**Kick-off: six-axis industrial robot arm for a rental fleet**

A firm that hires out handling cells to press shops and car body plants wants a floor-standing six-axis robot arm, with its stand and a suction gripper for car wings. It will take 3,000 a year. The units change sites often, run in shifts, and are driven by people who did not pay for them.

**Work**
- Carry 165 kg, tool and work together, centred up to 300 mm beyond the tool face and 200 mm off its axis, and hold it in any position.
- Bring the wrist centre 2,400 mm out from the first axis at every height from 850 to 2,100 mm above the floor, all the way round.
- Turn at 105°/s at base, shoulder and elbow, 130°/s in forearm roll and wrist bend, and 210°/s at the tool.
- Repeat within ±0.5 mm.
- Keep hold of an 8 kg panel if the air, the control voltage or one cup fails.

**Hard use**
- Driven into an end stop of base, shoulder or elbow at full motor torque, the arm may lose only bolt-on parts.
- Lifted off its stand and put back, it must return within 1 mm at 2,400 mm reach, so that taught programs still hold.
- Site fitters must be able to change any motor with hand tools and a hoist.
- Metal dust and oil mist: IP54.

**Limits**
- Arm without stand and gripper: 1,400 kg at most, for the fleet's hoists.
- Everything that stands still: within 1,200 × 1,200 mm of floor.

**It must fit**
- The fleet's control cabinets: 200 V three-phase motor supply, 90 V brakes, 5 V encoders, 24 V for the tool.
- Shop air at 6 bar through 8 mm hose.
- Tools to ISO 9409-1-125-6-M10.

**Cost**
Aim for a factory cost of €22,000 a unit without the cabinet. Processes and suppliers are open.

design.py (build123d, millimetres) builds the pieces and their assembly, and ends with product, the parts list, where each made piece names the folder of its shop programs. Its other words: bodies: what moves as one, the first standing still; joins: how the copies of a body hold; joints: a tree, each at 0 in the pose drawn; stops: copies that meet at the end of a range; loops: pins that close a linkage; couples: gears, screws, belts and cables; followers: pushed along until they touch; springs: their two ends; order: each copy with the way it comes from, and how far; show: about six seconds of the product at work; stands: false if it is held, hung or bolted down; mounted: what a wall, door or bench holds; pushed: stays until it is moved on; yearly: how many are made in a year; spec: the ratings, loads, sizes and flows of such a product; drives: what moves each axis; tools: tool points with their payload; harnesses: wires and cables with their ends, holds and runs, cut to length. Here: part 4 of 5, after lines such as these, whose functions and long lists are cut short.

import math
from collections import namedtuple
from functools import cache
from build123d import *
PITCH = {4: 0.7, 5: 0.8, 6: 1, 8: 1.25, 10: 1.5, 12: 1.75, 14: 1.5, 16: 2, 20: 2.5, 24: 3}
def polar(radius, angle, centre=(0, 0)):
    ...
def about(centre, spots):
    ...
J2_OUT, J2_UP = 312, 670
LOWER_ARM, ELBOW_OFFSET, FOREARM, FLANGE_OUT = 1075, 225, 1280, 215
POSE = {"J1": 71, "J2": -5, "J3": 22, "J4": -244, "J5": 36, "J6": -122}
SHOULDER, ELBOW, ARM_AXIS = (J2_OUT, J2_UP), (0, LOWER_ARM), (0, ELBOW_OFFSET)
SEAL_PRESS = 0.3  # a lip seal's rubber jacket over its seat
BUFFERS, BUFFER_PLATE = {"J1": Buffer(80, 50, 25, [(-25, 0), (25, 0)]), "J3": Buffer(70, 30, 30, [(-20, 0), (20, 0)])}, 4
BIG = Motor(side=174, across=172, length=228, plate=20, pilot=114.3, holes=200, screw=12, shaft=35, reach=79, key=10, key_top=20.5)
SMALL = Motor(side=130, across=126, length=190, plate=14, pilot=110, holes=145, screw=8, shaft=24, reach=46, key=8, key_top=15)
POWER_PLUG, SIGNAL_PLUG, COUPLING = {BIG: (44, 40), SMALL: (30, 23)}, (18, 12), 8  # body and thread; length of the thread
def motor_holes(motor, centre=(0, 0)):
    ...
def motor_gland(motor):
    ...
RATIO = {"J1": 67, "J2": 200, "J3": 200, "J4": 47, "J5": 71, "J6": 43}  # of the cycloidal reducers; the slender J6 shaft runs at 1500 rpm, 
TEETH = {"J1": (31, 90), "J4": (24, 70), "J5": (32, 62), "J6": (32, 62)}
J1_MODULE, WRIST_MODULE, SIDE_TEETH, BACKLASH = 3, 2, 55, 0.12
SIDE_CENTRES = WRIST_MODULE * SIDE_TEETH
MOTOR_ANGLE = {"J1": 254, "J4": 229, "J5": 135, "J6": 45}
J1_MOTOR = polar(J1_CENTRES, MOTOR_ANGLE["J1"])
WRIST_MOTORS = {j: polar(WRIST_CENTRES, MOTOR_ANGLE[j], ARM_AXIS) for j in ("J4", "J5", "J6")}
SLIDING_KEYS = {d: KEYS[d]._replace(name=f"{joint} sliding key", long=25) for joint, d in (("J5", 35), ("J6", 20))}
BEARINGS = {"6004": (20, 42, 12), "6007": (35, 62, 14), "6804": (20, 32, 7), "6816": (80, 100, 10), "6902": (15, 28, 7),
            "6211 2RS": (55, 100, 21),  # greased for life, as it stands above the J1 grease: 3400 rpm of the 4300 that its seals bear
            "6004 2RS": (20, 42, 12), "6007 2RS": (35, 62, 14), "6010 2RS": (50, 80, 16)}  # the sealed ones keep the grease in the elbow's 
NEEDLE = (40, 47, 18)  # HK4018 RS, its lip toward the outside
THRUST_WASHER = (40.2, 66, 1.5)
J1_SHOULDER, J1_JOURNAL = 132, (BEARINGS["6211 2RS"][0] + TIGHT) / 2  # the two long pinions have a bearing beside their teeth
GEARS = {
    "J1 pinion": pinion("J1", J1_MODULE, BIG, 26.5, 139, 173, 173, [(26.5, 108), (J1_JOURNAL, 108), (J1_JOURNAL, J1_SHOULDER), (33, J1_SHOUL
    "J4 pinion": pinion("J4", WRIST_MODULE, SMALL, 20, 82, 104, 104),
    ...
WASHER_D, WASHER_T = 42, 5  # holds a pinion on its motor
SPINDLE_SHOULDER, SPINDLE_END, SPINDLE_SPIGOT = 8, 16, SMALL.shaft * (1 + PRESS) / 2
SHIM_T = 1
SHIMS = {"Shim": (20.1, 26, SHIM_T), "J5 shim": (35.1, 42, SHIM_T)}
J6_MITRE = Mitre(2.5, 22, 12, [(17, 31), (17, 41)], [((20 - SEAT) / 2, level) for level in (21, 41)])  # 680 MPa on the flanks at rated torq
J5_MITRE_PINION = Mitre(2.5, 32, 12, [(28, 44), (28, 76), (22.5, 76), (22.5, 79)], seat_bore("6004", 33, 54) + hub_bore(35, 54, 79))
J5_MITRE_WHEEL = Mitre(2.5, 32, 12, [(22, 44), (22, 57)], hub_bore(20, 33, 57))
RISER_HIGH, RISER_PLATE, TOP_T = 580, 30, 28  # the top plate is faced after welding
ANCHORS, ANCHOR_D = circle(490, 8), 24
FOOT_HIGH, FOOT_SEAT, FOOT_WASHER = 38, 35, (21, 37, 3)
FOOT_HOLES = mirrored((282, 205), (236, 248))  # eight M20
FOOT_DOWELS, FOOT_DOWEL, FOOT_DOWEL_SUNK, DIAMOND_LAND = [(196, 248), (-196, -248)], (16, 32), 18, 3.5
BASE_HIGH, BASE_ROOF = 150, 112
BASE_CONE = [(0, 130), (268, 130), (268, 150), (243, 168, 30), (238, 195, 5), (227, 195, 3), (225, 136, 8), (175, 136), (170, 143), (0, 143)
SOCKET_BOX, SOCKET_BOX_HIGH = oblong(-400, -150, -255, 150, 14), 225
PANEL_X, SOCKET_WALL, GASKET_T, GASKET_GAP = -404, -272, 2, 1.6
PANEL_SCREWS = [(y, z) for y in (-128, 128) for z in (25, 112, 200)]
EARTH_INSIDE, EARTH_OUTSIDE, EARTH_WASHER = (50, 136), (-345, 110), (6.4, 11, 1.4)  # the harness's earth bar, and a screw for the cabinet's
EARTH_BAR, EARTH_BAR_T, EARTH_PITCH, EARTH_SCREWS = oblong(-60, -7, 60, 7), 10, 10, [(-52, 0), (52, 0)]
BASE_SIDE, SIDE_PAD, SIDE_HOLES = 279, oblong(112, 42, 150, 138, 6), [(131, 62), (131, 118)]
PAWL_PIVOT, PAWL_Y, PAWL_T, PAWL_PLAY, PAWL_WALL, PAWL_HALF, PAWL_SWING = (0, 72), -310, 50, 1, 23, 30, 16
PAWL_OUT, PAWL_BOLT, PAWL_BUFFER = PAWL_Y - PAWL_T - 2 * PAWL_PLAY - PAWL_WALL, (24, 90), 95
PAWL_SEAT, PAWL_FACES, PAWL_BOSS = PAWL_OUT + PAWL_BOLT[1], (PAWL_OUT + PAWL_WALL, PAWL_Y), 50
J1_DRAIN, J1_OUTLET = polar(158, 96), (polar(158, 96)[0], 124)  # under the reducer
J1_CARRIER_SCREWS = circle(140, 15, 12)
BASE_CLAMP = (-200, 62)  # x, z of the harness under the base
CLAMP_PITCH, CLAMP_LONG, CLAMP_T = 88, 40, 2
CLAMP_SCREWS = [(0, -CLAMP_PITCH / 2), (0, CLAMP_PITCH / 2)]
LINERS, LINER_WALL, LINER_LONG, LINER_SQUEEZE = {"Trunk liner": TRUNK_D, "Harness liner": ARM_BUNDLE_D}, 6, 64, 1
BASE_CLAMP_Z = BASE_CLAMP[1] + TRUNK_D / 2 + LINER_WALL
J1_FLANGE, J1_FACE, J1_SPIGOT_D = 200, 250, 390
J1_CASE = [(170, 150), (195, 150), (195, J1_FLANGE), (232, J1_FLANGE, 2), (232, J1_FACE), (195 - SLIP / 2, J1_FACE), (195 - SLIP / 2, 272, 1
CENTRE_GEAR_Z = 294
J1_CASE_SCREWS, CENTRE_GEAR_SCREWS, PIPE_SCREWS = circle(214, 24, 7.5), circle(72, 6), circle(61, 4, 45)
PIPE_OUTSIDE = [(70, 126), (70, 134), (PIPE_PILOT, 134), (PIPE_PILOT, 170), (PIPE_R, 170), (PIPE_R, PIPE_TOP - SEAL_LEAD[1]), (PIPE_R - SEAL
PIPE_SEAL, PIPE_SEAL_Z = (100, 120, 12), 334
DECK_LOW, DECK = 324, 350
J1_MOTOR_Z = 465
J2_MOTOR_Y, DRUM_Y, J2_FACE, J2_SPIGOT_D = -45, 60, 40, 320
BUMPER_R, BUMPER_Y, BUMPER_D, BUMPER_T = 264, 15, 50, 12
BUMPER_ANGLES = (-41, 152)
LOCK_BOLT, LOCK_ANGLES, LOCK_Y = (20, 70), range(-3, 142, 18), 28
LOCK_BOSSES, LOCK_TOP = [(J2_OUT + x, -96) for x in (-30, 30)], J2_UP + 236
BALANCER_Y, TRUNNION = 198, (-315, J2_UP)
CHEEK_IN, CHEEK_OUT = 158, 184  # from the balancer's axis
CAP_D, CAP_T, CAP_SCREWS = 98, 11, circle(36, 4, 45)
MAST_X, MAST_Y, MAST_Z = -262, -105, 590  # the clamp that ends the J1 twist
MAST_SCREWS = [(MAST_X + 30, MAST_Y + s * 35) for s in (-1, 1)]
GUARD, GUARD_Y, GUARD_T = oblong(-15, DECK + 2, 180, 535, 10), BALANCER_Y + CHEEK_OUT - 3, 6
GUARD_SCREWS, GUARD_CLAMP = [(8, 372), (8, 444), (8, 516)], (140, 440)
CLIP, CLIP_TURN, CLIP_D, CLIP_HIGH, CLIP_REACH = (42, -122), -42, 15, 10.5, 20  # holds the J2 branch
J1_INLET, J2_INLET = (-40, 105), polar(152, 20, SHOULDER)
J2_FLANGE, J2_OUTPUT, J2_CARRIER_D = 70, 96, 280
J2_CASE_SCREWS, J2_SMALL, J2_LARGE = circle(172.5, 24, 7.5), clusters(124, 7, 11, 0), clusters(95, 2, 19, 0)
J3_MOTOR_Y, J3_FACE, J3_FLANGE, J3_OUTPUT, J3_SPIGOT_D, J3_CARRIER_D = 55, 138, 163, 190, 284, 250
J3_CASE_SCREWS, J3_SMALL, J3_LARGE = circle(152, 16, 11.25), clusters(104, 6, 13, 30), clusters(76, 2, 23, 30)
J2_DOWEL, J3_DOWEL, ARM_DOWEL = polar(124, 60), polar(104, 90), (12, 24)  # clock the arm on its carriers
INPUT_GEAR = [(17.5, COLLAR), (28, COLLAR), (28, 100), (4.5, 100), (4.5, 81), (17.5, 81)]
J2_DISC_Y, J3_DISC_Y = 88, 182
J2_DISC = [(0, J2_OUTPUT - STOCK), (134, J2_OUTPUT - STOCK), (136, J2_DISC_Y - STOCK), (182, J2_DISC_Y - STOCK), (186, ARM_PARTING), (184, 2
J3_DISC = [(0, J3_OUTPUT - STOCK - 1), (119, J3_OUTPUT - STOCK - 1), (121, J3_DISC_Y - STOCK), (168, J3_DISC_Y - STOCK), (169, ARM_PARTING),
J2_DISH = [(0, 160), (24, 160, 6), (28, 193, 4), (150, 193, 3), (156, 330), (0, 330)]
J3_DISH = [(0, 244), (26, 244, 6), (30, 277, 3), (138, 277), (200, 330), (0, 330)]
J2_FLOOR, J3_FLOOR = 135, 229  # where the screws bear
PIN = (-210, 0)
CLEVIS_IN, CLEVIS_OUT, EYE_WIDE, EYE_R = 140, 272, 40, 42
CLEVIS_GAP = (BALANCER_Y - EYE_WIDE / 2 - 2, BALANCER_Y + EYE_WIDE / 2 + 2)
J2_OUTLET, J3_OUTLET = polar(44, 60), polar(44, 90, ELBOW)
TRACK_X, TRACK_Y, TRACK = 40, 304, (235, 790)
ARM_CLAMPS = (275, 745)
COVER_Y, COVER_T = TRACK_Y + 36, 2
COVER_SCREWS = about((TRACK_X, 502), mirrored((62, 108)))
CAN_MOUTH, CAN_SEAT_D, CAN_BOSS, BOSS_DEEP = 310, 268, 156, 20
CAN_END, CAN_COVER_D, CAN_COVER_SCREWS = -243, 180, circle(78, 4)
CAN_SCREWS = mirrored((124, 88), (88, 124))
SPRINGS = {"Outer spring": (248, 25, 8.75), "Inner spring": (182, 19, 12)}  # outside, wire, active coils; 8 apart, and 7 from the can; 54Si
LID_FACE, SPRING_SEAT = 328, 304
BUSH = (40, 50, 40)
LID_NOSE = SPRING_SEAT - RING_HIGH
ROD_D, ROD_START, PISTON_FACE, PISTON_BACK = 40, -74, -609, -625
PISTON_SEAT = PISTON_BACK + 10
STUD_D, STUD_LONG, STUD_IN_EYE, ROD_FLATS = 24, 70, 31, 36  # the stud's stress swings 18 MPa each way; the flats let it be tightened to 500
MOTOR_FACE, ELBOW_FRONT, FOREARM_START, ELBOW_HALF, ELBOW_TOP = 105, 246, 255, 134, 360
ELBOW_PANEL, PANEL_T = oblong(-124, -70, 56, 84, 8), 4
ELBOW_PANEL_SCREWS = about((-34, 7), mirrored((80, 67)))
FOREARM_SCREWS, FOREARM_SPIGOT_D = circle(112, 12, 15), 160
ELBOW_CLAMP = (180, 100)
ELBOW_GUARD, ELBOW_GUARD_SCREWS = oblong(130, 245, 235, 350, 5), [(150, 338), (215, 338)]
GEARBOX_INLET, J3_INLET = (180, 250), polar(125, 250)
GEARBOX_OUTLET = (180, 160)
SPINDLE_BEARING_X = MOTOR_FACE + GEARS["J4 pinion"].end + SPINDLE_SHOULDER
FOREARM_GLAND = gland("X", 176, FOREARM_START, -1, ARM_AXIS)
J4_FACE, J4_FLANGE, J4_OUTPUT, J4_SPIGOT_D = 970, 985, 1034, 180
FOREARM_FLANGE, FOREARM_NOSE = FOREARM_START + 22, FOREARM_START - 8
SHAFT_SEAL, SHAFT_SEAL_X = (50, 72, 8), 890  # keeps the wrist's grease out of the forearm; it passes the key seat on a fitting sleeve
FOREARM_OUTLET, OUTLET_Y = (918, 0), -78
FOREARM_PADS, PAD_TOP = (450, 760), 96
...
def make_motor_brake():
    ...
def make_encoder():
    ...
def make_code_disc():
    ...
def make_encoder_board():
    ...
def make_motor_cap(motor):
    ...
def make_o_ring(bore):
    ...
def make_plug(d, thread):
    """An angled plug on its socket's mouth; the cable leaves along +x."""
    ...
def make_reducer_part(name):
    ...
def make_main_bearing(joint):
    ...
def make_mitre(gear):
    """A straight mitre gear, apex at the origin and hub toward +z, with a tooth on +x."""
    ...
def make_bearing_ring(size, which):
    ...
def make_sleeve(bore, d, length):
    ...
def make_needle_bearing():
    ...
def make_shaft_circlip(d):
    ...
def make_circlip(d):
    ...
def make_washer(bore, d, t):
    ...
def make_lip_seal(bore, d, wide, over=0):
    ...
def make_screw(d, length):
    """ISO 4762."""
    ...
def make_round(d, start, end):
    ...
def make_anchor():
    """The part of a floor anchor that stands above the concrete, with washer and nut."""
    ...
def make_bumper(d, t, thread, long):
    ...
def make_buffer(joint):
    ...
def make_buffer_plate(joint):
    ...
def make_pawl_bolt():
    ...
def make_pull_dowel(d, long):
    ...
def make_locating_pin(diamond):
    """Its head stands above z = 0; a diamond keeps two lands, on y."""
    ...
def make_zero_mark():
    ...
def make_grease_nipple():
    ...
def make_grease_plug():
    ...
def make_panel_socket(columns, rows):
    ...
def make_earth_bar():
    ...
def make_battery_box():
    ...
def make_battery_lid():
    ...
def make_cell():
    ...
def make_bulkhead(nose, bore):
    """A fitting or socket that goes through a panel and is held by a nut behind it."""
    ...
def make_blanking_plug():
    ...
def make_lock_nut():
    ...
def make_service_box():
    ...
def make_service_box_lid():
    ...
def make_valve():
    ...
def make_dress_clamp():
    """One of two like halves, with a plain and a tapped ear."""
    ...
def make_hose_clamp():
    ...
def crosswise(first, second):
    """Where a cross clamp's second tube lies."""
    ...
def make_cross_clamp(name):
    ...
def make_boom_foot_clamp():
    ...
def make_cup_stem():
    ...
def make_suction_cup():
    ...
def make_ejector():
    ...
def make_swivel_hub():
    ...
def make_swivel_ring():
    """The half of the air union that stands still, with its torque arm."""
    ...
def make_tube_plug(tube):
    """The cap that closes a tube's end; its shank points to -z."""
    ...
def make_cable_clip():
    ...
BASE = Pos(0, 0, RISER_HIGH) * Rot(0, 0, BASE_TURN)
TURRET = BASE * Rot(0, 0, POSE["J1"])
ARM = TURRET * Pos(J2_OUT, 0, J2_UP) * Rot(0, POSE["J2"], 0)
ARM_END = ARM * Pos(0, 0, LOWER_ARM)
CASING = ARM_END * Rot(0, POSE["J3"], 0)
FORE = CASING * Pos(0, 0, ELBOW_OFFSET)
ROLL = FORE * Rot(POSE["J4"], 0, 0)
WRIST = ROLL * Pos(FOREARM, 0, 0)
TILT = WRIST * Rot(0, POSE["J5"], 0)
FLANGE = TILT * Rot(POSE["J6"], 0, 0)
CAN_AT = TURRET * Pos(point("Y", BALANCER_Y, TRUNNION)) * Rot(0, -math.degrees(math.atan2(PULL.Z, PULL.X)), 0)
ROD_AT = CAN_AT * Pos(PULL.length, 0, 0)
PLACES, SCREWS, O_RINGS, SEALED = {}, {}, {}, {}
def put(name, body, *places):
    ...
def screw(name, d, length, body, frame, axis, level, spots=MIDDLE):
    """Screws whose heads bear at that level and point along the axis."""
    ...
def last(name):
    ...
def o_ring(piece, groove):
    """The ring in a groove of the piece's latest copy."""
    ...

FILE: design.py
def meshed(wheel_turn, toward, pinion_teeth, wheel_teeth):
    """The turn of a pinion that lies toward that angle from its wheel."""
    return toward + 180 + 180 / pinion_teeth - (wheel_turn - toward) * wheel_teeth / pinion_teeth


def bearing(size, inner, outer, at):
    put(f"Bearing {size} inner", inner, at)
    put(f"Bearing {size} outer", outer, at)


def shaft(name, body, at):
    put(name, body, at)
    for middle, sizes in key_seats(SHAFTS[name]):
        put(sizes[SHAFTS[name].d].name, body, at * Pos(0, 0, middle))


def mitre(name, gear, body, at, shim="Shim"):
    put(name, body, at)
    put(shim, body, at * Pos(0, 0, gear.hub[-1][1]))


def buffer(joint, body, seat):
    put(f"{joint} buffer plate", body, seat)
    put(f"{joint} buffer", body, seat)
    screw(f"{joint} buffer screw", 6, 16, body, seat, "+Z", BUFFER_PLATE, BUFFERS[joint].screws)


# riser and base
put("Floor plate", "base", Location())
put("Riser column", "base", Location())
put("Anchor", "base", *[place("+Z", RISER_PLATE, spot) for spot in ANCHORS])
for piece in ("Riser top plate", "Base", "Panel gasket", "Socket panel", "J1 reducer carrier", "Cable pipe"):
    put(piece, "base", BASE)
for piece, (x, y) in zip(("Foot dowel", "Foot diamond pin"), FOOT_DOWELS):
    put(piece, "base", BASE * place("+Z", 0, (x, y), math.degrees(math.atan2(y, x))))
PAWL_AT = BASE * place("-Y", PAWL_Y - PAWL_PLAY, PAWL_PIVOT, 90 - PAWL_SWING)
put("J1 stop", "pawl", PAWL_AT)
put("Pawl bolt", "base", BASE * place("-Y", PAWL_SEAT, PAWL_PIVOT))
for way, side in (("-Y", -1), ("+Y", 1)):
    buffer("J1", "pawl", PAWL_AT * place(way, side * PAWL_HALF, (PAWL_BUFFER, PAWL_T / 2)))
put("Foot washer", "base", *[BASE * place("+Z", FOOT_SEAT, spot) for spot in FOOT_HOLES])
screw("Foot bolt", 20, 65, "base", BASE, "+Z", FOOT_SEAT + FOOT_WASHER[2], FOOT_HOLES)
screw("J1 carrier screw", 16, 50, "base", BASE, "-Z", BASE_ROOF + 2, J1_CARRIER_SCREWS)
screw("Pipe screw", 6, 20, "base", BASE, "-Z", PIPE_OUTSIDE[0][1], PIPE_SCREWS)
screw("Socket panel screw", 6, 16, "base", BASE, "-X", PANEL, PANEL_SCREWS)
EARTH_AT = BASE * place("-X", SOCKET_WALL, EARTH_INSIDE)
put("Earth bar", "base", EARTH_AT)
put("Earth washer", "base", *[EARTH_AT * place("+Z", EARTH_BAR_T, spot) for spot in EARTH_SCREWS], BASE * place("+Z", SOCKET_BOX_HIGH, EARTH_OUTSIDE))
screw("Earth bar screw", 6, 20, "base", EARTH_AT, "+Z", EARTH_BAR_T + EARTH_WASHER[2], EARTH_SCREWS)
screw("Earth screw", 6, 10, "base", BASE, "+Z", SOCKET_BOX_HIGH + EARTH_WASHER[2], [EARTH_OUTSIDE])

# turret
for piece in ("Turret", "J1 reducer case", "Cable mast", "Cable guard"):
    put(piece, "turret", TURRET)
put("J1 reducer input", "J1 input", TURRET)
put("Centre gear", "J1 input", TURRET * Pos(0, 0, CENTRE_GEAR_Z))
put("Pipe seal", "turret", TURRET * place("-Z", PIPE_SEAL_Z + PIPE_SEAL[2]))
put("J2 reducer case", "turret", TURRET * Pos(J2_OUT, 0, J2_UP))
put("Bumper", "turret", *[TURRET * bumper_place(angle) for angle in BUMPER_ANGLES])
screw("Centre gear screw", 8, 25, "J1 input", TURRET, "+Z", CENTRE_GEAR_Z + 14, CENTRE_GEAR_SCREWS)
screw("J1 case screw", 12, 70, "turret", TURRET, "-Z", J1_FLANGE, J1_CASE_SCREWS)
screw("J2 case screw", 12, 45, "turret", TURRET, "+Y", J2_FLANGE, about(SHOULDER, J2_CASE_SCREWS))
screw("Guard screw", 8, 16, "turret", TURRET, "+Y", GUARD_Y + GUARD_T, GUARD_SCREWS)
screw("Mast screw", 8, 16, "turret", TURRET, "+Z", DECK + MAST_T, MAST_SCREWS)
screw("J2 lock bolt", *LOCK_BOLT, "turret", TURRET, "+Z", LOCK_TOP, LOCK_BOSSES)

# lower arm and balancer
for piece in ("Lower arm", "J2 reducer carrier", "Cable cover"):
    put(piece, "lower arm", ARM)
put("J3 reducer carrier", "lower arm", ARM_END)
put("Arm dowel", "lower arm", ARM * place("+Y", J2_OUTPUT + 10, J2_DOWEL), ARM_END * place("+Y", J3_OUTPUT + 10, J3_DOWEL))
screw("J2 small screw", 12, 60, "lower arm", ARM, "+Y", J2_FLOOR, J2_SMALL)
screw("J2 large screw", 16, 65, "lower arm", ARM, "+Y", J2_FLOOR, J2_LARGE)
screw("J3 small screw", 10, 55, "lower arm", ARM_END, "+Y", J3_FLOOR, J3_SMALL)
screw("J3 large screw", 16, 65, "lower arm", ARM_END, "+Y", J3_FLOOR, J3_LARGE)
screw("Cable cover screw", 6, 12, "lower arm", ARM, "+Y", COVER_Y + COVER_T, COVER_SCREWS)
put("Balancer pin", "lower arm", ARM * place("+Y", CLEVIS_OUT, PIN))
screw("Pin cap screw", 6, 16, "lower arm", ARM, "+Y", CLEVIS_OUT + CAP_T - 6, about(PIN, CAP_SCREWS))
for way, side in (("+Y", 1), ("-Y", -1)):
    put("Trunnion", "turret", TURRET * place(way, BALANCER_Y + side * CHEEK_OUT, TRUNNION))
    screw("Pin cap screw", 6, 16, "turret", TURRET, way, BALANCER_Y + side * (CHEEK_OUT + CAP_T - 6), about(TRUNNION, CAP_SCREWS))
    put("Needle bearing", "balancer", CAN_AT * place(way, side * (CAN_BOSS - NEEDLE[2])))
    put("Thrust washer", "turret", CAN_AT * place(way, side * (CHEEK_IN - THRUST_WASHER[2])))
for way, side, wall in zip(("-Y", "+Y"), (-1, 1), CLEVIS_GAP):
    put("Needle bearing", "rod", ROD_AT * place(way, side * (EYE_WIDE / 2 - NEEDLE[2])))
    put("Thrust washer", "lower arm", ARM * place(way, wall - side * THRUST_WASHER[2], PIN))
put("Balancer can", "balancer", CAN_AT)
put("Balancer lid", "balancer", CAN_AT)
put("Balancer cover", "balancer", CAN_AT * place("-X", CAN_END))
screw("Balancer cover screw", 6, 12, "balancer", CAN_AT, "-X", CAN_END - COVER_T, CAN_COVER_SCREWS)
put("Rod bush", "balancer", CAN_AT * place("+X", LID_NOSE))
screw("Lid screw", 12, 40, "balancer", CAN_AT, "+X", LID_FACE, CAN_SCREWS)
for piece in SPRINGS:
    put(piece, "balancer", CAN_AT * place("-X", SPRING_SEAT))
put("Balancer rod", "rod", ROD_AT)
put("Rod eye", "rod", ROD_AT)
put("Piston", "rod", ROD_AT * place("+X"))
put("Eye stud", "rod", ROD_AT * place("+X", ROD_START + STUD_IN_EYE))
screw("Piston screw", 20, 60, "rod", ROD_AT, "-X", PISTON_SEAT)

# elbow and forearm
for piece in ("Elbow housing", "J3 reducer case", "Elbow panel", "Elbow guard"):
    put(piece, "elbow", CASING)
for side in (-1, 1):
    buffer("J3", "elbow", CASING * buffer_place(side))
put("Forearm", "elbow", FORE)
put("J4 reducer case", "elbow", FORE)
put("Shaft seal", "elbow", FORE * place("+X", SHAFT_SEAL_X))
put("J4 reducer input", "J4 shaft", FORE * place("+X"))
screw("J3 case screw", 12, 45, "elbow", CASING, "+Y", J3_FLANGE, J3_CASE_SCREWS)
screw("Forearm screw", 12, 35, "elbow", FORE, "+X", FOREARM_FLANGE, FOREARM_SCREWS)
screw("J4 case screw", 10, 30, "elbow", FORE, "+X", J4_FLANGE, J4_CASE_SCREWS)
screw("Elbow panel screw", 6, 12, "elbow", CASING, "+X", ELBOW_FRONT + PANEL_T, ELBOW_PANEL_SCREWS)
screw("Elbow guard screw", 6, 12, "elbow", CASING, "+Y", ELBOW_HALF + PANEL_T, ELBOW_GUARD_SCREWS)
SHAFT_TURN = {"J4": 0, "J5": POSE["J4"], "J6": POSE["J4"]}
for joint, turn in SHAFT_TURN.items():
    shaft(f"{joint} shaft", f"{joint} shaft", FORE * place("+X", turn=turn))
    put(f"{joint} wheel", f"{joint} shaft", FORE * place("+X", MOTOR_FACE, turn=turn))
put("J4 circlip", "J4 shaft", FORE * place("+X", SHAFTS["J4 shaft"].stop))
bearing("6010 2RS", "J4 shaft", "elbow", FORE * place("+X", J4_BEARING_X))
bearing("6007 2RS", "J5 shaft", "J4 shaft", FORE * place("+X", MOTOR_FACE + GEARS["J4 wheel"].start))
bearing("6004 2RS", "J6 shaft", "J5 shaft", FORE * place("+X", MOTOR_FACE + GEARS["J5 wheel"].start))
put("Large circlip", "J4 shaft", FORE * place("-X", MOTOR_FACE + GEARS["J4 wheel"].start))
put("Circlip", "J5 shaft", FORE * place("-X", MOTOR_FACE + GEARS["J5 wheel"].start))

# wrist
put("J4 reducer carrier", "wrist", ROLL)
put("Wrist adapter", "wrist", WRIST * place("+X"))
put("Wrist body", "wrist", WRIST)
put("J5 reducer case", "wrist", WRIST)
put("Fork seal", "wrist", WRIST * place("-Y", FORK_SEAL_Y + FORK_SEAL[2]))
for side in (WRIST, WRIST * Rot(180, 0, 0)):
    put("J5 stop", "wrist", side)
    screw("Stop screw", 6, 10, "wrist", side, "+Z", STOP_Z + STOP_T, STOP_SCREWS)
screw("Adapter screw", 10, 40, "wrist", WRIST, "+X", WRIST_FACE - 12, J4_CARRIER_SCREWS)
screw("Wrist screw", 8, 30, "wrist", WRIST, "+X", WRIST_FLANGE, WRIST_SCREWS)
screw("J5 case screw", 8, 25, "wrist", WRIST, "-Y", J5_FLANGE, J5_CASE_SCREWS)
put("J5 stub", "J5 shaft", WRIST * place("+X"))
put("J5 key", "J5 shaft", WRIST * place("+X", J5_STUB_KEY))
put("J6 coupling", "J6 shaft", WRIST * place("+X"))
shaft("J6 stub", "J6 shaft", WRIST * place("+X"))
put("J6 circlip", "J6 shaft", WRIST * place("-X", SHAFTS["J6 stub"].stop))
put("Large circlip", "wrist", WRIST * place("+X", NOSE_CLIP))
bearing("6804", "J6 shaft", "J5 shaft", WRIST * place("+X", STUB_BEARING))
for level in NOSE_BEARINGS[::-1]:
    bearing("6007", "J5 shaft", "wrist", WRIST * place("+X", level))
put("Nose spacer", "J5 shaft", WRIST * place("-X", NOSE_BEARINGS[0]))
put("Nose sleeve", "wrist", WRIST * place("-X", NOSE_BEARINGS[0]))
mitre("J5 mitre pinion", J5_MITRE_PINION, "J5 shaft", WRIST * place("-X"), "J5 shim")
bearing("6004", "J6 shaft", "J5 shaft", WRIST * place("-X", -J6_MITRE.hub[-1][1] - SHIM_T))
mitre("J6 mitre gear", J6_MITRE, "J6 shaft", WRIST * place("-X"))
J5_INPUT_AT = WRIST * place("+Y", turn=-180 / J5_MITRE_WHEEL.teeth)
put("J5 reducer input", "J5 input", J5_INPUT_AT)
mitre("J5 mitre wheel", J5_MITRE_WHEEL, "J5 input", J5_INPUT_AT * Rot(180, 0, 0))
for piece in ("Tilting housing", "Side plate", "Gear cover", "J5 reducer carrier", "J6 reducer case"):
    put(piece, "tilt", TILT)
bearing("6816", "tilt", "wrist", TILT * place("+Y", FORK_BEARING_Y))
put("Fork sleeve", "tilt", TILT * place("+Y"))
CROSS_TURN = 180 / J6_MITRE.teeth - POSE["J5"]
LAY_TURN = meshed(CROSS_TURN, 0, SIDE_TEETH, SIDE_TEETH)
for body, spot, turn in zip(("cross shaft", "lay shaft"), SIDE_SHAFTS, (CROSS_TURN, LAY_TURN)):
    along = TILT * place("+Y", 0, spot, turn)
    shaft("Side shaft", body, along)
    mitre("J6 mitre gear", J6_MITRE, body, along)
    put("Side gear", body, along * place("-Z", SIDE_GEAR_Y))
    put("Circlip", "tilt", TILT * place("+Y", CIRCLIP_Y, spot))
    put("Side sleeve", "tilt", along * place("-Z", SIDE_BEARINGS[1]))
    for level in SIDE_BEARINGS:
        bearing("6004", body, "tilt", along * Pos(0, 0, level))
J6_INPUT_AT = TILT * place("+X", turn=180 / J6_MITRE.teeth - LAY_TURN)
put("J6 reducer input", "J6 input", J6_INPUT_AT)
mitre("J6 mitre gear", J6_MITRE, "J6 input", J6_INPUT_AT * Pos(0, 0, SIDE_CENTRES))
put("Key", "J5 input", J5_INPUT_AT * Pos(0, 0, INPUT_KEYS["J5 reducer input"]))
put("Key", "J6 input", J6_INPUT_AT * Pos(0, 0, INPUT_KEYS["J6 reducer input"]))
put("Dowel", "tilt", *[TILT * place("-Y", DOWEL_HEAD, spot) for spot in PLATE_DOWELS])
screw("Side plate screw", 10, 30, "tilt", TILT, "-Y", PLATE_OUT + 11, J5_CARRIER_SCREWS + PLATE_SCREWS)
screw("Gear cover screw", 6, 20, "tilt", TILT, "+Y", GEAR_COVER_OUT - 7, GEAR_COVER_SCREWS)
screw("J6 case screw", 8, 25, "tilt", TILT, "+X", J6_FLANGE, J6_CASE_SCREWS)
put("J6 reducer carrier", "flange", FLANGE)
put("Tool flange", "flange", FLANGE * place("+X"))
screw("Flange screw", 8, 25, "flange", FLANGE, "+X", FLANGE_OUT - 9, FLANGE_SCREWS)
put("Grease nipple", "turret", TURRET * place("+Z", DECK, J1_INLET), TURRET * place("-Y", -42, J2_INLET))
put("Grease nipple", "elbow", CASING * place("-Y", J3_MOTOR_Y + 4, J3_INLET), CASING * place("-Y", -ELBOW_HALF, GEARBOX_INLET))
put("Grease nipple", "tilt", TILT * place("-Y", PLATE_OUT), *[TILT * place("+Y", COVER_SPOT, spot) for spot in COVER_INLETS], TILT * place("-Y", J6_INLET_Y, J6_INLET))
for name, seat in NIPPLE_SEATS.items():
    for body, cap in PLACES[name]:
        put("Grease nipple", body, cap * Pos(0, 0, seat))

put("Grease plug", "base", BASE * place("+Y", BASE_SIDE, J1_OUTLET))
put("Grease plug", "lower arm", ARM * place("+Y", J2_DISH[2][1], J2_OUTLET), ARM * place("+Y", J3_DISH[2][1], J3_OUTLET))
put("Grease plug", "elbow", CASING * place("-Y", -ELBOW_HALF, GEARBOX_OUTLET), FORE * place("-Y", OUTLET_Y, FOREARM_OUTLET))
put("Grease plug", "tilt", TILT * place("+Y", COVER_SPOT, COVER_OUTLET))
o_ring("J1 reducer carrier", DRAIN_GLAND)
for piece, groove in {**REDUCER_GLANDS, "Elbow housing": FOREARM_GLAND, "Wrist body": WRIST_GLAND}.items():
    o_ring(piece, groove)

for joint, (*_, levels) in MAIN_BEARINGS.items():
    (body, case), along = PLACES[f"{joint} reducer case"][0], "+" + REDUCER_PARTS[f"{joint} reducer case"][1]
    put(f"{joint} reducer main bearing", body, *[case * place(along, level) for level in levels])
    put(f"{joint} reducer seal", body, case * place(along, OUTPUT_SEALS[joint][3]))


def zero_mark(body, frame, axis, angle, level, start, end):
    """On the stretch of a profile between two of its corners."""
    lean = (end[0] - start[0]) / (end[1] - start[1])
    put("Zero mark", body, frame * on_rim(axis, angle, start[0] + lean * (level - start[1]) - MARK_BED, level, lean))


zero_mark("base", BASE, "Z", 90, 185, *BASE_CONE[3:5])
zero_mark("turret", TURRET, "Z", 90, J1_FLANGE + 9, *J1_CASE[3:5])
put("Zero mark", "turret", TURRET * place("+Y", DRUM_Y, polar(196, 0, SHOULDER)))
zero_mark("lower arm", ARM, "Y", 0, J2_DISC_Y + 7, *J2_DISC[3:5])
zero_mark("lower arm", ARM_END, "Y", 0, J3_DISC_Y + 7, *J3_DISC[3:5])
put("Zero mark", "elbow", CASING * place("+Y", 150, (176, 0)))
zero_mark("elbow", FORE, "X", 90, J4_OUTPUT - 12, *J4_CASE[9:11])
zero_mark("wrist", WRIST, "X", 90, ADAPTER_FACE + 4, *ADAPTER_OUTSIDE[:2])
zero_mark("wrist", WRIST, "Y", 90, BARREL_END - 7, *BARREL[4:6])
put("Zero mark", "tilt", TILT * on_rim("Y", 90, GEAR_CASE[2][1], CASE_IN + 13))
zero_mark("tilt", TILT, "X", 90, J6_OUTPUT - 8, *J6_CASE[9:11])
zero_mark("flange", FLANGE, "X", 90, J6_OUTPUT + 8, *FLANGE_OUTSIDE)
MARKED = ["Base", "J1 reducer case", "Turret", "Lower arm", "Lower arm", "Elbow housing", "J4 reducer case", "Wrist adapter", "Wrist body", "Tilting housing", "J6 reducer case", "Tool flange"]

# motors: size, body, place of the flange, turn of the stator, of the rotor, and of the two plugs
MOTORS = {
    "J1": (BIG, "turret", TURRET * place("-Z", J1_MOTOR_Z, J1_MOTOR), 180, -meshed(0, MOTOR_ANGLE["J1"], *TEETH["J1"]), (90, 135)),
    "J2": (BIG, "turret", TURRET * place("+Y", J2_MOTOR_Y, SHOULDER), 90, 0, (0, 0)),
    "J3": (BIG, "elbow", CASING * place("+Y", J3_MOTOR_Y), 180, 0, (0, 0)),
    **{j: (SMALL, "elbow", CASING * place("+X", MOTOR_FACE, WRIST_MOTORS[j]), turn, meshed(SHAFT_TURN[j], MOTOR_ANGLE[j], *TEETH[j]), plugs)
       for j, turn, plugs in (("J4", 180, (180, 180)), ("J5", 90, (90, 135)), ("J6", 90, (90, 45)))},
}
SIZE, MOTOR_SCREW = {BIG: "Main", SMALL: "Wrist"}, {BIG: 35, SMALL: 25}
PINION_SCREW = {"J1": 120, "J2": 40, "J3": 40, "J4": 90, "J5": 40, "J6": 25}
BRAKE_TURN = {"J1": 135, "J2": 0, "J3": 0}
for joint, (motor, body, flange, stator_turn, rotor_turn, plugs) in MOTORS.items():
    stator, rotor = flange * Rot(0, 0, stator_turn), flange * Rot(0, 0, rotor_turn)
    put(f"{SIZE[motor]} motor stator", body, stator)
    put(f"{SIZE[motor]} motor cap", body, stator)
    for part in ("brake", "encoder", "encoder board"):
        put(f"{SIZE[motor]} motor {part}", body, stator * Pos(0, 0, -motor.length))
    put(f"{SIZE[motor]} motor code disc", f"{joint} rotor", rotor * Pos(0, 0, -motor.length))
    screw(f"{SIZE[motor]} motor screw", motor.screw, MOTOR_SCREW[motor], body, flange, "-Z", -motor.plate, motor_holes(motor))
    o_ring(f"{SIZE[motor]} motor stator", motor_gland(motor))
    put(f"{SIZE[motor]} motor rotor", f"{joint} rotor", rotor)
    put(f"{SIZE[motor]} motor plug", body, stator * power_socket(motor) * Rot(0, 0, plugs[0]))
    put("Encoder plug", body, stator * signal_socket(motor) * Rot(0, 0, plugs[1]))
    if motor is BIG:
        put("Brake plug", body, stator * brake_socket() * Rot(0, 0, BRAKE_TURN[joint]))
    if joint in TEETH:
        end = GEARS[f"{joint} pinion"].inside[-1][1]
        put(f"{joint} pinion", f"{joint} rotor", rotor)
        put("Pinion spindle" if joint == "J4" else "Pinion washer", f"{joint} rotor", rotor * Pos(0, 0, end))
        screw(f"{joint} pinion screw", 8, PINION_SCREW[joint], f"{joint} rotor", rotor, "+Z", end + (SPINDLE_END if joint == "J4" else WASHER_T))
    else:
        put(f"{joint} reducer input", f"{joint} rotor", rotor)
        screw("Input gear screw", 8, PINION_SCREW[joint], f"{joint} rotor", rotor, "+Z", INPUT_GEAR[2][1])
bearing("6211 2RS", "J1 rotor", "turret", MOTORS["J1"][2] * Pos(0, 0, J1_SHOULDER - BEARINGS["6211 2RS"][2]))
bearing("6902", "J4 rotor", "elbow", CASING * place("+X", SPINDLE_BEARING_X, WRIST_MOTORS["J4"]))

# harness clamps, the bundle along their x
TRUNK_CLAMPS = [("base", BASE * place("-Z", BASE_CLAMP_Z, (BASE_CLAMP[0], 0))), ("turret", TURRET * place("+X", MAST_X, (MAST_Y, MAST_Z), -90))]
ARM_BUNDLE_CLAMPS = [("turret", TURRET * place("-Y", GUARD_Y, GUARD_CLAMP)),
                     *[("lower arm", ARM * place("+Y", TRACK_Y, (TRACK_X, z), -90)) for z in ARM_CLAMPS],
                     ("elbow", CASING * place("+Z", ELBOW_TOP, ELBOW_CLAMP, -90))]
for piece, liner, clamps in zip(("Trunk clamp", "Harness clamp"), LINERS, (TRUNK_CLAMPS, ARM_BUNDLE_CLAMPS)):
    for body, seat in clamps:
        put(piece, body, seat)
        put(liner, body, *[seat * place(way, LINERS[liner] / 2 + LINER_WALL) for way in ("-Z", "+Z")])
        screw("Clamp screw", 6, 8, body, seat, "+Z", CLAMP_T, CLAMP_SCREWS)
CLIP_AT = TURRET * place("+Z", DECK, CLIP, CLIP_TURN)
put("Cable clip", "turret", CLIP_AT)
screw("Clip screw", 6, 10, "turret", CLIP_AT, "+Z", CLAMP_T, [(0, CLIP_REACH)])

# sockets, batteries and dressing
BATTERY = BASE * place("-X", PANEL, BATTERY_BOX)
for piece, spot in zip(("Power socket", "Signal socket"), SOCKETS):
    put(piece, "base", BASE * place("-X", PANEL, spot))
put("Battery box", "base", BATTERY)
put("Battery lid", "base", BATTERY)
put("Cell", "base", *[BATTERY * place(("+Z", "-Z")[k % 2], BATTERY_HIGH - CELL_LONG * (1 - k % 2), spot) for k, spot in enumerate(CELLS)])
screw("Socket screw", 4, 8, "base", BASE, "-X", PANEL - 4, PANEL_TAPS)
screw("Battery lid screw", 4, 12, "base", BATTERY, "+Z", BATTERY_HIGH + 4, BATTERY_LID_SCREWS)
for piece, body, seat in (("Air fitting", "base", BASE * place("-X", PANEL, BASE_AIR)), ("Air fitting", "elbow", CASING * place("+X", ELBOW_FRONT + PANEL_T, ELBOW_AIR)),
                          ("Tool socket", "elbow", CASING * place("+X", ELBOW_FRONT + PANEL_T, TOOL_SOCKET)),
                          *[("Blanking plug", "elbow", CASING * place("+X", ELBOW_FRONT + PANEL_T, spot)) for spot in SPARE_PORTS]):
    put(piece, body, seat)
    put("Lock nut", body, seat * place("-Z", -PANEL_T))
put("Rail", "base", BASE)
put("Box shelf", "base", BASE)
for piece in ("Service box", "Service box lid"):
    put(piece, "base", BASE * Pos(0, 0, SHELF_Z + SHELF_T))
screw("Box screw", 8, 16, "base", BASE, "-Z", SHELF_Z, BOX_SCREWS)
screw("Box lid screw", 5, 10, "base", BASE, "+Z", SHELF_Z + SHELF_T + BOX_HIGH + 2, BOX_LID_SCREWS)
VALVE, DRESS = FORE * Pos(VALVE_X, 0, PAD_TOP + TRAY_T), FORE * Pos(DRESS_X, 0, 0)
put("Valve tray", "elbow", FORE)
put("Valve", "elbow", VALVE)
put("Hose clamp", "elbow", DRESS * Pos(0, 0, DRESS_TOP))
screw("Tray screw", 8, 16, "elbow", FORE, "+Z", PAD_TOP + TRAY_T, PAD_SCREWS)
screw("Valve screw", 4, 12, "elbow", VALVE, "+Z", VALVE_FOOT, VALVE_SCREWS)
screw("Hose clamp screw", 6, 20, "elbow", DRESS, "+Z", DRESS_TOP + 10, GUIDE_SCREWS)
for half in (DRESS, DRESS * Rot(180, 0, 0)):
    put("Dress clamp", "elbow", half)
    screw("Dress clamp screw", 8, 25, "elbow", half, "+Z", DRESS_EAR, [DRESS_SCREW])

# gripper: each tube lies along the z of its frame
GRIPS = []


def pinch(d, at):
    screw("Pinch screw", 8, 25, "flange", at, "+X", EAR_HALF, [(d / 2 + EAR_SCREW, 0)])


def branch(parent, clamp, at, tube):
    """A cross clamp on its parent, and the tube that it carries."""
    first, second = CROSS_CLAMPS[clamp]
    frame = at * crosswise(first, second)
    put(clamp, "flange", at)
    put(tube, "flange", frame)
    pinch(first, at)
    pinch(second, frame)
    GRIPS.append((last(parent), last(clamp), last(tube)))
    return frame


BOOM = FLANGE * Pos(GRIPPER_FACE + BOOM_OUT, 0, 0) * Rot(0, 0, -90)
EJECTOR = BOOM * Pos(0, 0, EJECTOR_Z)
put("Swivel hub", "flange", FLANGE * place("+X"))
put("Swivel ring", "tilt", TILT)
screw("Torque arm screw", 6, 50, "tilt", TILT, "+X", SWIVEL_RING[0] + 5, [SWIVEL_STAY])
put("Tool dowel", "flange", FLANGE * place("+X", FLANGE_OUT - 10, TOOL_DOWEL[0]))
put("Boom foot clamp", "flange", BOOM)
put("Boom", "flange", BOOM)
put("Ejector", "flange", EJECTOR)
pinch(TUBES["Boom"][0], BOOM)
screw("Tool screw", 10, 25, "flange", FLANGE, "+X", GRIPPER_FACE - 11, TOOL_SCREWS)
screw("Boom foot screw", 10, 30, "flange", FLANGE, "+X", GRIPPER_FACE + FOOT_T, FOOT_SCREWS)
screw("Ejector screw", 5, 45, "flange", EJECTOR, "+X", EJECTOR_OUT, EJECTOR_SCREWS)
SPINE = branch("Boom", "Boom cross clamp", BOOM * place("+Z", SPINE_Z, turn=SPINE_TURN), "Spine")
for station in CUP_ARMS:
    cup_arm = branch("Spine", "Spine cross clamp", SPINE * place("+Z", station, turn=-90), "Cup arm")
    for side in (-1, 1):
        stem = branch("Cup arm", "Stem cross clamp", cup_arm * place("+Z", side * CUP_SPAN, turn=-90), "Cup stem")
        put("Suction cup", "flange", stem * Pos(0, 0, STEM[0]))
for tube, (_, _, low, high) in TUBES.items():
    put(f"{tube} plug", "flange", *[frame * place(way, level) for _, frame in PLACES[tube] for way, level in (("-Z", low), ("+Z", high))])
put("Rail plug", "base", *[BASE * place("-X", x, (side * RAIL_HALF, RAIL_Z)) for x, side in zip(RAIL_ENDS, (-1, 1))])


def copies(name, piece):
    return [at * piece for _, at in PLACES[name]]


def screws(name):
    return copies(name, make_screw(*SCREWS[name]))


if __name__ == "__main__":
    assembly = Compound(children=[
        *copies("Floor plate", make_floor_plate()),  # Floor plate
        *copies("Riser column", make_riser_column()),  # Riser column
        *copies("Anchor", make_anchor()),  # Anchor
        *copies("Riser top plate", make_plate("Riser top plate")),  # Riser top plate
        *copies("Base", make_base()),  # Base
        *copies("Socket panel", make_plate("Socket panel")),  # Socket panel
        *copies("Panel gasket", make_plate("Panel gasket")),  # Panel gasket
        *copies("J1 reducer carrier", make_reducer_part("J1 reducer carrier")),  # J1 reducer carrier
        *copies("Cable pipe", make_cable_pipe()),  # Cable pipe
        *copies("Foot washer", make_washer(*FOOT_WASHER)),  # Foot washer
        *copies("Earth washer", make_washer(*EARTH_WASHER)),  # Earth washer
        *copies("Earth bar", make_earth_bar()),  # Earth bar
        *copies("Turret", make_turret()),  # Turret
        *copies("J1 reducer case", make_reducer_part("J1 reducer case")),  # J1 reducer case
        *copies("Cable mast", make_bent("Cable mast")),  # Cable mast
        *copies("Cable guard", make_plate("Cable guard")),  # Cable guard
        *copies("J1 reducer input", make_reducer_part("J1 reducer input")),  # J1 reducer input
        *copies("Centre gear", make_gear("Centre gear")),  # Centre gear
        *copies("Pipe seal", make_lip_seal(*PIPE_SEAL, SEAL_PRESS)),  # Pipe seal
        *copies("J2 reducer case", make_reducer_part("J2 reducer case")),  # J2 reducer case
        *copies("Bumper", make_bumper(BUMPER_D, BUMPER_T, 10, 14)),  # Bumper
        *copies("J1 stop", make_plate("J1 stop")),  # J1 stop
        *copies("Pawl bolt", make_pawl_bolt()),  # Pawl bolt
        *copies("J1 buffer plate", make_buffer_plate("J1")),  # J1 buffer plate
        *copies("J1 buffer", make_buffer("J1")),  # J1 buffer
        *copies("J3 buffer plate", make_buffer_plate("J3")),  # J3 buffer plate
        *copies("J3 buffer", make_buffer("J3")),  # J3 buffer
        *copies("Zero mark", make_zero_mark()),  # Zero mark
        *copies("Foot dowel", make_locating_pin(diamond=False)),  # Foot dowel
        *copies("Foot diamond pin", make_locating_pin(diamond=True)),  # Foot diamond pin
        *copies("Arm dowel", make_pull_dowel(*ARM_DOWEL)),  # Arm dowel
        *copies("Lower arm", make_lower_arm()),  # Lower arm
        *copies("J2 reducer carrier", make_reducer_part("J2 reducer carrier")),  # J2 reducer carrier
        *copies("Cable cover", make_plate("Cable cover")),  # Cable cover
        *copies("J3 reducer carrier", make_reducer_part("J3 reducer carrier")),  # J3 reducer carrier
        *copies("Balancer pin", make_pin("Balancer pin")),  # Balancer pin
        *copies("Trunnion", make_pin("Trunnion")),  # Trunnion
        *copies("Needle bearing", make_needle_bearing()),  # Needle bearing
        *copies("Thrust washer", make_washer(*THRUST_WASHER)),  # Thrust washer
        *copies("Balancer can", make_balancer_can()),  # Balancer can
        *copies("Balancer lid", make_balancer_lid()),  # Balancer lid
        *copies("Balancer cover", make_balancer_cover()),  # Balancer cover
        *copies("Rod bush", make_sleeve(*BUSH)),  # Rod bush
        *copies("Outer spring", make_spring("Outer spring")),  # Outer spring
        *copies("Inner spring", make_spring("Inner spring")),  # Inner spring
        *copies("Balancer rod", make_balancer_rod()),  # Balancer rod
        *copies("Rod eye", make_rod_eye()),  # Rod eye
        *copies("Piston", make_piston()),  # Piston
        *copies("Eye stud", make_round(STUD_D, -STUD_LONG, 0)),  # Eye stud
        *copies("Elbow housing", make_elbow_housing()),  # Elbow housing
        *copies("J3 reducer case", make_reducer_part("J3 reducer case")),  # J3 reducer case
        *copies("Elbow panel", make_plate("Elbow panel")),  # Elbow panel
        *copies("Elbow guard", make_plate("Elbow guard")),  # Elbow guard
        *copies("Forearm", make_forearm()),  # Forearm
        *copies("J4 reducer case", make_reducer_part("J4 reducer case")),  # J4 reducer case
        *copies("Shaft seal", make_lip_seal(*SHAFT_SEAL, SEAL_PRESS)),  # Shaft seal
        *copies("J4 reducer input", make_reducer_part("J4 reducer input")),  # J4 reducer input
        *copies("J4 shaft", make_shaft("J4 shaft")),  # J4 shaft
        *copies("Key", make_key(20)),  # Key
        *copies("J5 key", make_key(35)),  # J5 key
        *copies("J4 key", make_key(50)),  # J4 key
        *copies("J6 circlip", make_shaft_circlip(20)),  # J6 circlip
        *copies("J4 circlip", make_shaft_circlip(50)),  # J4 circlip
        *copies("J4 wheel", make_gear("J4 wheel")),  # J4 wheel
        *copies("J5 shaft", make_shaft("J5 shaft")),  # J5 shaft
        *copies("J5 wheel", make_gear("J5 wheel")),  # J5 wheel
        *copies("J6 shaft", make_shaft("J6 shaft")),  # J6 shaft
        *copies("J6 wheel", make_gear("J6 wheel")),  # J6 wheel
        *copies("J5 stub", make_j5_stub()),  # J5 stub
        *copies("J6 stub", make_shaft("J6 stub")),  # J6 stub
        *copies("J6 coupling", make_j6_coupling()),  # J6 coupling
        *copies("J5 sliding key", make_key(35, SLIDING_KEYS)),  # J5 sliding key
        *copies("J6 sliding key", make_key(20, SLIDING_KEYS)),  # J6 sliding key
        *copies("Bearing 6804 inner", make_bearing_ring("6804", "inner")),  # Bearing 6804 inner
        *copies("Bearing 6804 outer", make_bearing_ring("6804", "outer")),  # Bearing 6804 outer
        *copies("Bearing 6010 2RS inner", make_bearing_ring("6010 2RS", "inner")),  # Bearing 6010 2RS inner
        *copies("Bearing 6010 2RS outer", make_bearing_ring("6010 2RS", "outer")),  # Bearing 6010 2RS outer
        *copies("Bearing 6007 2RS inner", make_bearing_ring("6007 2RS", "inner")),  # Bearing 6007 2RS inner
        *copies("Bearing 6007 2RS outer", make_bearing_ring("6007 2RS", "outer")),  # Bearing 6007 2RS outer
        *copies("Bearing 6004 2RS inner", make_bearing_ring("6004 2RS", "inner")),  # Bearing 6004 2RS inner
        *copies("Bearing 6004 2RS outer", make_bearing_ring("6004 2RS", "outer")),  # Bearing 6004 2RS outer
        *copies("J4 reducer carrier", make_reducer_part("J4 reducer carrier")),  # J4 reducer carrier

        *copies("Wrist adapter", make_wrist_adapter()),  # Wrist adapter
        *copies("Wrist body", make_wrist_body()),  # Wrist body
        *copies("J5 reducer case", make_reducer_part("J5 reducer case")),  # J5 reducer case
        *copies("Fork seal", make_lip_seal(*FORK_SEAL, SEAL_PRESS)),  # Fork seal
        *copies("J5 stop", make_plate("J5 stop")),  # J5 stop
        *copies("Bearing 6007 inner", make_bearing_ring("6007", "inner")),  # Bearing 6007 inner
        *copies("Bearing 6007 outer", make_bearing_ring("6007", "outer")),  # Bearing 6007 outer
        *copies("Nose spacer", make_spacer("Nose spacer")),  # Nose spacer
        *copies("Nose sleeve", make_spacer("Nose sleeve")),  # Nose sleeve
        *copies("J5 mitre pinion", make_mitre(J5_MITRE_PINION)),  # J5 mitre pinion
        *copies("Bearing 6004 inner", make_bearing_ring("6004", "inner")),  # Bearing 6004 inner
        *copies("Bearing 6004 outer", make_bearing_ring("6004", "outer")),  # Bearing 6004 outer
        *copies("J6 mitre gear", make_mitre(J6_MITRE)),  # J6 mitre gear
        *copies("Shim", make_washer(*SHIMS["Shim"])),  # Shim
        *copies("J5 shim", make_washer(*SHIMS["J5 shim"])),  # J5 shim
        *copies("J5 reducer input", make_reducer_part("J5 reducer input")),  # J5 reducer input
        *copies("J5 mitre wheel", make_mitre(J5_MITRE_WHEEL)),  # J5 mitre wheel
        *copies("Tilting housing", make_tilting_housing()),  # Tilting housing
        *copies("Fork sleeve", make_fork_sleeve()),  # Fork sleeve
        *copies("Side plate", make_side_plate()),  # Side plate
        *copies("Gear cover", make_gear_cover()),  # Gear cover
        *copies("J5 reducer carrier", make_reducer_part("J5 reducer carrier")),  # J5 reducer carrier
        *copies("J6 reducer case", make_reducer_part("J6 reducer case")),  # J6 reducer case
        *copies("Bearing 6816 inner", make_bearing_ring("6816", "inner")),  # Bearing 6816 inner
        *copies("Bearing 6816 outer", make_bearing_ring("6816", "outer")),  # Bearing 6816 outer
        *copies("Side shaft", make_shaft("Side shaft")),  # Side shaft
        *copies("Side gear", make_gear("Side gear")),  # Side gear
        *copies("Circlip", make_circlip(42)),  # Circlip
        *copies("Large circlip", make_circlip(62)),  # Large circlip
        *copies("Side sleeve", make_spacer("Side sleeve")),  # Side sleeve
        *copies("J6 reducer input", make_reducer_part("J6 reducer input")),  # J6 reducer input
        *copies("Dowel", make_pull_dowel(*PLATE_DOWEL)),  # Dowel
        *copies("J6 reducer carrier", make_reducer_part("J6 reducer carrier")),  # J6 reducer carrier
        *copies("Tool flange", make_tool_flange()),  # Tool flange
        *copies("Grease nipple", make_grease_nipple()),  # Grease nipple
        *copies("Grease plug", make_grease_plug()),  # Grease plug
        *copies("O-ring 386", make_o_ring(386)),  # O-ring 386
        *copies("O-ring 107", make_o_ring(107)),  # O-ring 107
        *copies("O-ring 316", make_o_ring(316)),  # O-ring 316
        *copies("O-ring 119", make_o_ring(119)),  # O-ring 119
        *copies("O-ring 280", make_o_ring(280)),  # O-ring 280
        *copies("O-ring 176", make_o_ring(176)),  # O-ring 176
        *copies("O-ring 156", make_o_ring(156)),  # O-ring 156
        *copies("O-ring 50", make_o_ring(50)),  # O-ring 50
        *copies("O-ring 86", make_o_ring(86)),  # O-ring 86
        *copies("O-ring 13", make_o_ring(13)),  # O-ring 13
        *copies("J1 reducer main bearing", make_main_bearing("J1")),  # J1 reducer main bearing
        *copies("J1 reducer seal", make_lip_seal(*OUTPUT_SEALS["J1"][:3])),  # J1 reducer seal
        *copies("J2 reducer main bearing", make_main_bearing("J2")),  # J2 reducer main bearing
        *copies("J2 reducer seal", make_lip_seal(*OUTPUT_SEALS["J2"][:3])),  # J2 reducer seal
        *copies("J3 reducer main bearing", make_main_bearing("J3")),  # J3 reducer main bearing
        *copies("J3 reducer seal", make_lip_seal(*OUTPUT_SEALS["J3"][:3])),  # J3 reducer seal
        *copies("J4 reducer main bearing", make_main_bearing("J4")),  # J4 reducer main bearing
        *copies("J4 reducer seal", make_lip_seal(*OUTPUT_SEALS["J4"][:3])),  # J4 reducer seal
        *copies("J5 reducer main bearing", make_main_bearing("J5")),  # J5 reducer main bearing
        *copies("J5 reducer seal", make_lip_seal(*OUTPUT_SEALS["J5"][:3])),  # J5 reducer seal
        *copies("J6 reducer main bearing", make_main_bearing("J6")),  # J6 reducer main bearing
        *copies("J6 reducer seal", make_lip_seal(*OUTPUT_SEALS["J6"][:3])),  # J6 reducer seal
        *copies("Main motor stator", make_motor_stator(BIG)),  # Main motor stator
        *copies("Main motor cap", make_motor_cap(BIG)),  # Main motor cap
        *copies("Main motor brake", make_motor_brake()),  # Main motor brake
        *copies("Main motor encoder", make_encoder()),  # Main motor encoder
        *copies("Main motor encoder board", make_encoder_board()),  # Main motor encoder board
        *copies("Main motor code disc", make_code_disc()),  # Main motor code disc
        *copies("Main motor rotor", make_motor_rotor(BIG)),  # Main motor rotor
        *copies("Main motor plug", make_plug(*POWER_PLUG[BIG])),  # Main motor plug
        *copies("Wrist motor plug", make_plug(*POWER_PLUG[SMALL])),  # Wrist motor plug
        *copies("Encoder plug", make_plug(*SIGNAL_PLUG)),  # Encoder plug
        *copies("Brake plug", make_plug(*SIGNAL_PLUG)),  # Brake plug
        *copies("J1 pinion", make_gear("J1 pinion")),  # J1 pinion
        *copies("Pinion washer", make_pinion_washer()),  # Pinion washer
        *copies("Pinion spindle", make_pinion_spindle()),  # Pinion spindle
        *copies("Bearing 6211 2RS inner", make_bearing_ring("6211 2RS", "inner")),  # Bearing 6211 2RS inner
        *copies("Bearing 6211 2RS outer", make_bearing_ring("6211 2RS", "outer")),  # Bearing 6211 2RS outer
        *copies("Bearing 6902 inner", make_bearing_ring("6902", "inner")),  # Bearing 6902 inner
        *copies("Bearing 6902 outer", make_bearing_ring("6902", "outer")),  # Bearing 6902 outer
        *copies("J2 reducer input", make_reducer_part("J2 reducer input")),  # J2 reducer input
        *copies("J3 reducer input", make_reducer_part("J3 reducer input")),  # J3 reducer input
        *copies("Wrist motor stator", make_motor_stator(SMALL)),  # Wrist motor stator
        *copies("Wrist motor cap", make_motor_cap(SMALL)),  # Wrist motor cap
        *copies("Wrist motor brake", make_motor_brake()),  # Wrist motor brake
        *copies("Wrist motor encoder", make_encoder()),  # Wrist motor encoder
        *copies("Wrist motor encoder board", make_encoder_board()),  # Wrist motor encoder board
        *copies("Wrist motor code disc", make_code_disc()),  # Wrist motor code disc
        *copies("O-ring 115", make_o_ring(115)),  # O-ring 115
        *copies("Wrist motor rotor", make_motor_rotor(SMALL)),  # Wrist motor rotor
        *copies("J4 pinion", make_gear("J4 pinion")),  # J4 pinion
        *copies("J5 pinion", make_gear("J5 pinion")),  # J5 pinion
        *copies("J6 pinion", make_gear("J6 pinion")),  # J6 pinion
        *copies("Trunk clamp", make_bent("Trunk clamp")),  # Trunk clamp
        *copies("Harness clamp", make_bent("Harness clamp")),  # Harness clamp
        *copies("Trunk liner", make_liner("Trunk liner")),  # Trunk liner
        *copies("Harness liner", make_liner("Harness liner")),  # Harness liner
        *copies("Cable clip", make_cable_clip()),  # Cable clip
        *copies("Power socket", make_panel_socket(4, 10)),  # Power socket
        *copies("Signal socket", make_panel_socket(4, 16)),  # Signal socket
        *copies("Battery box", make_battery_box()),  # Battery box
        *copies("Battery lid", make_battery_lid()),  # Battery lid
        *copies("Cell", make_cell()),  # Cell
        *copies("Air fitting", make_bulkhead(15, 6)),  # Air fitting
        *copies("Lock nut", make_lock_nut()),  # Lock nut
        *copies("Tool socket", make_bulkhead(12, 0)),  # Tool socket
        *copies("Blanking plug", make_blanking_plug()),  # Blanking plug
        *copies("Rail", make_rail()),  # Rail
        *copies("Box shelf", make_plate("Box shelf")),  # Box shelf
        *copies("Service box", make_service_box()),  # Service box
        *copies("Service box lid", make_service_box_lid()),  # Service box lid
        *copies("Valve tray", make_bent("Valve tray")),  # Valve tray
        *copies("Valve", make_valve()),  # Valve
        *copies("Hose clamp", make_hose_clamp()),  # Hose clamp
        *copies("Dress clamp", make_dress_clamp()),  # Dress clamp
        *copies("Swivel hub", make_swivel_hub()),  # Swivel hub
        *copies("Swivel ring", make_swivel_ring()),  # Swivel ring
        *copies("Tool dowel", make_round(10, 0, 24)),  # Tool dowel
        *copies("Boom foot clamp", make_boom_foot_clamp()),  # Boom foot clamp
        *copies("Boom", make_tube("Boom")),  # Boom
        *copies("Ejector", make_ejector()),  # Ejector
        *copies("Boom cross clamp", make_cross_clamp("Boom cross clamp")),  # Boom cross clamp
        *copies("Spine", make_tube("Spine")),  # Spine
        *copies("Spine cross clamp", make_cross_clamp("Spine cross clamp")),  # Spine cross clamp
        *copies("Cup arm", make_tube("Cup arm")),  # Cup arm
        *copies("Stem cross clamp", make_cross_clamp("Stem cross clamp")),  # Stem cross clamp
        *copies("Cup stem", make_cup_stem()),  # Cup stem
        *copies("Suction cup", make_suction_cup()),  # Suction cup
        *copies("Boom plug", make_tube_plug("Boom")),  # Boom plug
        *copies("Spine plug", make_tube_plug("Spine")),  # Spine plug
        *copies("Cup arm plug", make_tube_plug("Cup arm")),  # Cup arm plug
        *copies("Rail plug", make_tube_plug("Rail")),  # Rail plug
        *screws("Foot bolt"),  # Foot bolt
        *screws("J1 carrier screw"),  # J1 carrier screw
        *screws("Pipe screw"),  # Pipe screw
        *screws("Socket panel screw"),  # Socket panel screw
        *screws("Earth screw"),  # Earth screw
        *screws("Earth bar screw"),  # Earth bar screw
        *screws("Centre gear screw"),  # Centre gear screw
        *screws("J1 case screw"),  # J1 case screw
        *screws("J2 case screw"),  # J2 case screw
        *screws("Guard screw"),  # Guard screw
        *screws("Mast screw"),  # Mast screw
        *screws("J2 lock bolt"),  # J2 lock bolt
        *screws("J2 small screw"),  # J2 small screw
        *screws("J2 large screw"),  # J2 large screw
        *screws("J3 small screw"),  # J3 small screw
        *screws("J3 large screw"),  # J3 large screw
        *screws("Cable cover screw"),  # Cable cover screw
        *screws("Pin cap screw"),  # Pin cap screw
        *screws("Lid screw"),  # Lid screw
        *screws("Balancer cover screw"),  # Balancer cover screw
        *screws("Piston screw"),  # Piston screw
        *screws("J3 case screw"),  # J3 case screw
        *screws("J1 buffer screw"),  # J1 buffer screw
        *screws("J3 buffer screw"),  # J3 buffer screw
        *screws("Forearm screw"),  # Forearm screw
        *screws("J4 case screw"),  # J4 case screw
        *screws("Elbow panel screw"),  # Elbow panel screw
        *screws("Elbow guard screw"),  # Elbow guard screw
        *screws("Stop screw"),  # Stop screw
        *screws("Adapter screw"),  # Adapter screw
        *screws("Wrist screw"),  # Wrist screw
        *screws("J5 case screw"),  # J5 case screw
        *screws("Side plate screw"),  # Side plate screw
        *screws("Gear cover screw"),  # Gear cover screw
        *screws("J6 case screw"),  # J6 case screw
        *screws("Flange screw"),  # Flange screw
        *screws("Main motor screw"),  # Main motor screw
        *screws("J1 pinion screw"),  # J1 pinion screw
        *screws("Input gear screw"),  # Input gear screw
        *screws("Wrist motor screw"),  # Wrist motor screw
        *screws("J4 pinion screw"),  # J4 pinion screw
        *screws("J5 pinion screw"),  # J5 pinion screw
        *screws("J6 pinion screw"),  # J6 pinion screw
        *screws("Clamp screw"),  # Clamp screw
        *screws("Clip screw"),  # Clip screw
        *screws("Socket screw"),  # Socket screw
        *screws("Battery lid screw"),  # Battery lid screw
        *screws("Box screw"),  # Box screw
        *screws("Box lid screw"),  # Box lid screw
        *screws("Tray screw"),  # Tray screw
        *screws("Valve screw"),  # Valve screw
        *screws("Hose clamp screw"),  # Hose clamp screw
        *screws("Dress clamp screw"),  # Dress clamp screw
        *screws("Torque arm screw"),  # Torque arm screw
        *screws("Pinch screw"),  # Pinch screw
        *screws("Tool screw"),  # Tool screw
        *screws("Boom foot screw"),  # Boom foot screw
        *screws("Ejector screw"),  # Ejector screw
    ])


# ================================================================ the product
YELLOW, GREY, PALE, BLACK = "#f0c814 paint", "#46494c paint", "#dcdcd8 paint", "#161616 paint"
IRON, PLATE, GEAR_STEEL = "ductile iron", "mild steel S235", "case-hardening steel 16MnCr5"


def every(*names):
    return [f"{name}-{k + 1}" for name in names for k in range(len(PLACES[name]))]


def at(frame, *where):
    return [round(c, 3) for c in (frame * Pos(Vector(*where))).position]


def way(frame, *toward):
    return [round(c, 6) for c in (frame * Pos(*toward)).position - frame.position]


def frame_of(copy):
    name, _, number = copy.rpartition("-")
    return PLACES[name][int(number) - 1][1]


def threads(cuts):
    return [{"male": False, "d": c.d, "pitch": PITCH[c.d], "from": list(point(c.axis, c.start, s)), "to": list(point(c.axis, c.end, s))}
            for c in cuts if c.kind == "tap" for s in c.spots]


def thread(male, d, start, end, pitch=None, frame=Location()):
    return [{"male": male, "d": d, "pitch": pitch or PITCH[d], "from": at(frame, 0, 0, start), "to": at(frame, 0, 0, end)}]


def stud(d, length):
    return thread(True, d, 0, -length)


def pinch_thread(d, frame=Location()):
    return thread(False, 8, -SLIT / 2, -EAR_HALF, frame=frame * place("+X", 0, (d / 2 + EAR_SCREW, 0)))


PLUG_PITCH = {BIG: 1.5, SMALL: 1}


def motor_threads(motor, part):
    return {"rotor": thread(False, 8, motor.reach, motor.reach - SHAFT_THREAD),
            "stator": thread(True, POWER_PLUG[motor][1], 0, COUPLING, PLUG_PITCH[motor], power_socket(motor)) + thread(True, SIGNAL_PLUG[1], 0, COUPLING, 1, brake_socket()) * (motor is BIG),
            "cap": thread(True, SIGNAL_PLUG[1], 0, COUPLING, 1, signal_socket(motor))}.get(part, [])


def made(material, finish, *names):
    return {name: {"folder": name.lower().replace(" ", "_"), "material": material, "finish": finish} for name in names}


def bought(what, material, finish, grams, **more):
    return {"bought": what, "material": material, "finish": finish, "grams": grams, **more}


SERVO = {BIG: "AC servo motor 200 V 4.5 kW, 30 N m and 34 A at stall, 3500 rpm, 174 flange, with 90 V brake, thermistor and absolute encoder",
         SMALL: "AC servo motor 200 V 2.5 kW, 12 N m and 12 A at stall, 3000 rpm, 130 flange, with 90 V brake, thermistor and absolute encoder"}
REDUCER = {joint: f"{joint} cycloidal reducer, ratio {ratio}, with main bearings and lip seal" for joint, ratio in RATIO.items()}
SWIVEL = "rotary union, one air way and four slip rings 24 V 2 A with M8 sockets, for a tool flange to ISO 9409-1-125-6-M10"
CELL_HOLDER = "holder for four LR20 (D) cells in series, 6 V, with contact springs and leads"
MOTOR_PARTS = {"stator": ("steel", BLACK, (24000, 9500)), "rotor": ("steel", "bright steel", (7000, 2800)), "brake": ("steel", "bright steel", (2400, 1600)),
               "encoder": ("aluminium", "aluminium", (130, 130)), "code disc": ("glass", "clear", (8, 8)), "encoder board": ("FR4", "green plastic", (14, 14)),
               "cap": ("PA6-GF30", "#c8283c plastic", (500, 300))}
PIECES = {
    **made(IRON, YELLOW, "Turret", "Lower arm", "Elbow housing", "Forearm", "Wrist adapter", "Wrist body", "Tilting housing", "Side plate", "Balancer can", "Balancer lid"),
    **made(IRON, GREY, "Base"),
    **made(IRON, BLACK, "Rod eye"),
    **made(IRON, "cast iron", "Piston"),
    **made("aluminium A356", YELLOW, "Gear cover"),
    **made(PLATE, PALE, "Floor plate", "Riser column", "Riser top plate", "Rail", "Box shelf"),
    **made(PLATE, GREY, "Socket panel"),
    **made(PLATE, YELLOW, "Elbow panel", "Elbow guard", "Balancer cover", "Cable cover", "Trunk clamp", "Harness clamp", "Cable mast", "Cable guard"),
    **made(PLATE, "zinc steel", "Valve tray"),
    **made("aluminium 6061-T6", "aluminium", *TUBES),
    **made(PLATE, "blackened steel", "J5 stop"),
    **made("steel C45", "blackened steel", "Cable pipe"),
    **made("structural steel S355", GREY, "J1 stop"),
    **made("rubber NBR", "black rubber", "Panel gasket", *LINERS),
    **made(GEAR_STEEL, "bright steel", *GEARS, "Fork sleeve"),
    **made("steel C45", "bright steel", *SHAFTS, *SPACERS, "J5 stub", "J6 coupling", "Pinion washer", "Pinion spindle"),
    **made("alloy steel 42CrMo4", "blackened steel", "Tool flange", *PINS),
    **made("hardened shaft steel", "bright steel", "Balancer rod"),
    **made("spring steel", "blackened steel", *SPRINGS),
    **{name: bought(REDUCER[joint], "steel", "blackened steel", grams, threads=threads(cuts)) for name, (joint, _, _, cuts, grams) in REDUCER_PARTS.items()},
